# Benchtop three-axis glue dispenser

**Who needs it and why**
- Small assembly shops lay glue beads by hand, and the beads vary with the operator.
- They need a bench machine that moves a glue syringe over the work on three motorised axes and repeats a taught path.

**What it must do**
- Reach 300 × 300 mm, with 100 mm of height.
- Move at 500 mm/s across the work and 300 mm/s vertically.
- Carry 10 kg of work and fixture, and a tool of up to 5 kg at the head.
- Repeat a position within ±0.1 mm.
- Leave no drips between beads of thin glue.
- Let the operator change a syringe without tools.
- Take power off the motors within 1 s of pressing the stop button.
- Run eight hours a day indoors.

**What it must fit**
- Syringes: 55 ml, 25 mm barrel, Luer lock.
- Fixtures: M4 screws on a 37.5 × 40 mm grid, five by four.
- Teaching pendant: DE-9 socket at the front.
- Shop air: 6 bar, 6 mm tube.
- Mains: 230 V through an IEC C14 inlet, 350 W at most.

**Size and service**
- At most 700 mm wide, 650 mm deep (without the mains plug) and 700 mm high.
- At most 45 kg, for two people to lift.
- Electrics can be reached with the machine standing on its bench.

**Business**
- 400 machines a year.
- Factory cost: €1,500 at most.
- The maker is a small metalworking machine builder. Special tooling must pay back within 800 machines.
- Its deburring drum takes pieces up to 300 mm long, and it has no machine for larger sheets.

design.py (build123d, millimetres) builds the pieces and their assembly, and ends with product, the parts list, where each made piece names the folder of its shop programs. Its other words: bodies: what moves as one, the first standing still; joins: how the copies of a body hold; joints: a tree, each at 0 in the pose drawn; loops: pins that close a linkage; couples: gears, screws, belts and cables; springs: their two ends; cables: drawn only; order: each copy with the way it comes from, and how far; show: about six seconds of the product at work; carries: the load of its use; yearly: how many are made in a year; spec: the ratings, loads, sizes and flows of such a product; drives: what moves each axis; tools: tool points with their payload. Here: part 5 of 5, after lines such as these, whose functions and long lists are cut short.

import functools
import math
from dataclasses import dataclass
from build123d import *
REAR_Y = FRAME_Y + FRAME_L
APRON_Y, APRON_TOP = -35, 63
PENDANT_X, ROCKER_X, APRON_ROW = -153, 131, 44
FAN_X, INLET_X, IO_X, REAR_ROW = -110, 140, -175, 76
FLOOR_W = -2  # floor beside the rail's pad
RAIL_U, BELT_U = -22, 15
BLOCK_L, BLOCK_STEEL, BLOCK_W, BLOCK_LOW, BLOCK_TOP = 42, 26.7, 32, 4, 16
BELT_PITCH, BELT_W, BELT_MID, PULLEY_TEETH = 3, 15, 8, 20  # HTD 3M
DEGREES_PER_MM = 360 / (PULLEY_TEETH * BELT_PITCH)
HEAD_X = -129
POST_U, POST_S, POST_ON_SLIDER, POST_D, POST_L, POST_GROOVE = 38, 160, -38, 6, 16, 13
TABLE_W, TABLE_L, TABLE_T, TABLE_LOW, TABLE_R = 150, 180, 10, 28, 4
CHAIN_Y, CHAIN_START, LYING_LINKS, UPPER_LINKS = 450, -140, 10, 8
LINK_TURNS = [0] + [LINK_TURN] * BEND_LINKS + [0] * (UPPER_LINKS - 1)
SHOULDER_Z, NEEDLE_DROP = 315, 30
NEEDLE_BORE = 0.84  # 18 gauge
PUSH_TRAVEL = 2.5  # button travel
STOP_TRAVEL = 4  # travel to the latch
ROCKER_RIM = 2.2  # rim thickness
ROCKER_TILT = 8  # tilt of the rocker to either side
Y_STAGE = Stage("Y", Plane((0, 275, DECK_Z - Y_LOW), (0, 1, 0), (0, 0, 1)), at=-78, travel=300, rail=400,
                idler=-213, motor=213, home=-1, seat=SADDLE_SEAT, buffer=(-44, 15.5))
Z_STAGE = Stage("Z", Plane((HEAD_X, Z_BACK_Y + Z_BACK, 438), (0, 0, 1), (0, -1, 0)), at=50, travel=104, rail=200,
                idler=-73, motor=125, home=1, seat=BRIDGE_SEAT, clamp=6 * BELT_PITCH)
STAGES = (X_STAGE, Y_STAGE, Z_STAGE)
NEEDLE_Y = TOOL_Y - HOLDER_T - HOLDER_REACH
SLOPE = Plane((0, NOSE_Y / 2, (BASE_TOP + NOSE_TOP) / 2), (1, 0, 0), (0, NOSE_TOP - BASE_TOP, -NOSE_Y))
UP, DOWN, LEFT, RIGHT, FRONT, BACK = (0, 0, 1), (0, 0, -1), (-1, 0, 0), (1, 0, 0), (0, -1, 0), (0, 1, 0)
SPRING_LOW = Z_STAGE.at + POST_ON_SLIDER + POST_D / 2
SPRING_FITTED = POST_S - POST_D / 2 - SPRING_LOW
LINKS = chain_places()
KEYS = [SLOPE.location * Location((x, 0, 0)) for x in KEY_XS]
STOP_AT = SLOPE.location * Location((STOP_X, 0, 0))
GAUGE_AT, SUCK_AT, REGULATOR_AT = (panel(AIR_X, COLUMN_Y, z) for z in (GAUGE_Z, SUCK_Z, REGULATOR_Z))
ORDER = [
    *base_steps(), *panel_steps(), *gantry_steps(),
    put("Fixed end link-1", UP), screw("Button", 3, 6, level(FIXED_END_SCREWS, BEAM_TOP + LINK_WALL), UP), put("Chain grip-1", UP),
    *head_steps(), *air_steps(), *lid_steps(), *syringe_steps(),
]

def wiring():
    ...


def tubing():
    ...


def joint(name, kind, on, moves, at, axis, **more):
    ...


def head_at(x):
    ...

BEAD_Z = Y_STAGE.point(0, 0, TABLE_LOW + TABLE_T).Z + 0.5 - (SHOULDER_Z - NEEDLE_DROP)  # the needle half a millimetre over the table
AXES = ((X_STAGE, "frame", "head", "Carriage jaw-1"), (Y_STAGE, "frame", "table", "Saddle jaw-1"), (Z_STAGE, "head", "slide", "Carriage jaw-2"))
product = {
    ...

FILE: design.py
    "joints": [
        # The controller sets the three ranges; the buffers meet their stops just beyond them.
        *[joint(st.name, "slide", on, moves, st.point(st.at, RAIL_U, BLOCK_TOP), st.way(1, 0, 0), range=[-st.travel / 2 - st.at, st.travel / 2 - st.at]) for st, on, moves, _ in AXES],
        *[joint(f"{st.name} {wheel}", "hinge", on, f"{st.name} {wheel}", st.point(s, BELT_U, BELT_MID), st.way(0, 0, 1))
          for st, on, _, _ in AXES for wheel, s in (("rotor", st.motor), ("idler", st.idler))],
        *[joint(f"chain {n}", "hinge", f"link {n - 1}" if n > LYING_LINKS + 1 else "frame", f"link {n}", LINKS[n - 1].position, FRONT,
                range=[-turn - 2 * (n > LYING_LINKS + 1), 30 - turn], limp=True) for n, turn in enumerate(LINK_TURNS, LYING_LINKS + 1)],
        joint("pressure", "hinge", "frame", "regulator knob", REGULATOR_AT.position, FRONT),  # a few turns between stops, and a push-in lock
        joint("suck-back", "hinge", "frame", "suck-back knob", SUCK_AT.position, FRONT),  # a fine screw of a few turns, held by its packing
        *[joint(name, "slide", "frame", f"key {n}", KEYS[n - 1].position, -SLOPE.z_dir, range=[0, PUSH_TRAVEL]) for n, name in enumerate(("home", "purge", "start"), 1)],
        joint("stop", "slide", "frame", "stop head", STOP_AT.position, -SLOPE.z_dir, range=[0, STOP_TRAVEL]),  # it latches, and a twist frees it
        joint("mains", "hinge", "frame", "rocker", (ROCKER_X, APRON_Y - ROCKER_RIM / 2, APRON_ROW), UP, range=[0, 2 * ROCKER_TILT]),
        joint("fan", "hinge", "frame", "fan rotor", (FAN_X, REAR_Y, REAR_ROW), FRONT),
    ],
    "loops": [{"between": [f"link {len(LINKS) - 1}", "head"], "at": list(LINKS[-1].position), "axis": list(BACK)}],
    "couples": [
        *[{"follows": f"{st.name} rotor", "drive": st.name, "ratio": DEGREES_PER_MM, "between": [f"Pulley-{n}", grip], "belt": f"{st.name} belt-1"}
          for n, (st, _, _, grip) in enumerate(AXES, 1)],
        *[{"follows": f"{st.name} idler", "drive": f"{st.name} rotor", "ratio": 1, "between": [f"Idler-{n}", f"Pulley-{n}"], "belt": f"{st.name} belt-1"} for n, st in enumerate(STAGES, 1)],
    ],
    "springs": [{"copy": "Balance spring-1", "from": ["slide", list(Z_STAGE.point(SPRING_LOW, POST_U, FLOOR_W + POST_GROOVE))],
                 "to": ["head", list(Z_STAGE.point(SPRING_LOW + SPRING_FITTED, POST_U, FLOOR_W + POST_GROOVE))]}],
    # Belt force: peak is the holding torque on the 9.55 mm pitch radius, rated is half of it.
    # With full payload, 3 m/s2 and 10 N of friction, X needs 39 N, Y 44 N and Z 89 N less its spring. The brake holds 209 N against 61 N.
    # Belts are set to 45 N a strand on X and Y and 25 N on Z: the steady pull stays under 100 N, 15 mm from the motor's face (1.5 N m).
    "drives": [
        {"joint": "X", "by": ["X motor-1", "X motor rotor-1"], "rated": 62, "peak": 125, "speed": 500},
        {"joint": "Y", "by": ["Y motor-1", "Y motor rotor-1"], "rated": 99, "peak": 198, "speed": 500},
        {"joint": "Z", "by": ["Z motor-1", "Z motor rotor-1"], "rated": 99, "peak": 198, "speed": 300, "brake": True},
    ],
    # A tool of 5 kg is screwed to the tool plate; its weight is taken at the needle
    "tools": [
        {"on": "Needle-1", "at": [HEAD_X, NEEDLE_Y, SHOULDER_Z - NEEDLE_DROP], "payload_kg": 5},
        {"on": "Table-1", "at": list(Y_STAGE.point(Y_STAGE.at, 0, TABLE_LOW + TABLE_T)), "payload_kg": 10},
    ],
    # Rails
    #   230 V, 2 A: inlet with its T4A fuse, two-pole rocker, supply.
    #   Earth: the inlet to a stud of its own on the rear panel; rear to bottom panel; from there supply, front shell, and deck and side frames.
    #     The gantry carries 24 V only.
    #   24 V, 14.6 A: supply to the board's J1 and its plug-in 10 A fuse (6.6 A at most is drawn).
    #     Resettable fuses of 0.2 to 0.75 A lead from there to converter, fan, home switches, rear I/O and each stop loop.
    #   24 V switched, 6 A: relays K1 and K2 in series, then 4.7 ohm, which K3 bridges once the drivers are charged; J2, terminal strip, three drivers.
    #   5 V, 1 A and 3.3 V, 0.8 A: on the board, for logic and driver inputs, and through a resettable fuse for the pendant.
    # Loads and inputs
    #   X motor, 2.8 A: driver 1 (steps from J3); 4 x 0.75 mm2 up the right column into the beam.
    #   Y motor, 2.8 A: driver 2 (J4); 4 x 0.75 mm2 in the base.
    #   Z motor, 2.8 A: driver 3 (J5); 4 x 0.75 mm2 up the left column and through the chain.
    #   Z brake, 0.2 A: Q3 at J15, through the chain. Valve, 0.13 A: Q2 at J14, by the left column and the plug under the air box.
    #   Home switches: X at J6 (left column), Y at J7 (through the deck), Z at J8 (chain), at 24 V through optocouplers. There are no encoders.
    #   Pendant at J9, rear I/O at J17; home, purge and start buttons at J10 to J12.
    #   Stop button at J13: one contact block feeds K1's coil, valve and brake, the other K2's coil. Valve and brake drop at once; the relays hold
    #     0.25 to 0.7 s longer, while X and Y ramp down in 0.17 s (stop category 1). They pull in again only on "home".
    # Air: inlet, tee, regulator with gauge, valve, chain, coupler, adapter; through the suck-back valve the tee feeds the venturi on the valve's exhaust.
    "cables": wiring() + tubing(),
    # Leads are laid with their plugs on, into each column while it is open at both ends, and before each cover, grip and grommet goes on
    "order": ORDER,
    "show": [
        {"move": {"start": PUSH_TRAVEL, "Z": 2}, "seconds": 0.4},
        {"move": {"start": 0, **head_at(40), "Y": 20}, "seconds": 0.3, "steady": True},
        {"move": {**head_at(80), "Y": 40}, "seconds": 0.3, "steady": True},
        {"move": {"Z": BEAD_Z}, "seconds": 0.8},
        *[{"move": head_at(x), "seconds": 0.35, "steady": True} for x in (120, 160)],
        {"move": {"Y": 140}, "seconds": 0.8},
        *[{"move": head_at(x), "seconds": 0.35, "steady": True} for x in (120, 80)],
        {"move": {"Y": 40}, "seconds": 0.8},
        {"move": {"Z": 0}, "seconds": 0.5},
        {"move": {**head_at(40), "Y": -15}, "seconds": 0.35, "steady": True},
        {"move": {**head_at(0), "Y": -70}, "seconds": 0.35, "steady": True},
        {"move": {"Y": 0}, "seconds": 0.5},
    ],
    "carries": [{"on": ["Table-1"], "newtons": 100}, {"on": ["Tool plate-1"], "newtons": 50}],
    "spec": {
        "grams": 35000,
        "size": [618, 577, 618], "volts": 230, "watts": 350,
        "flows": [{"of": "glue", "bar": 6, "in": [HEAD_X, NEEDLE_Y, SHOULDER_Z + 20], "out": [HEAD_X, NEEDLE_Y, SHOULDER_Z - NEEDLE_DROP + 1], "bore": NEEDLE_BORE}],
    },
}
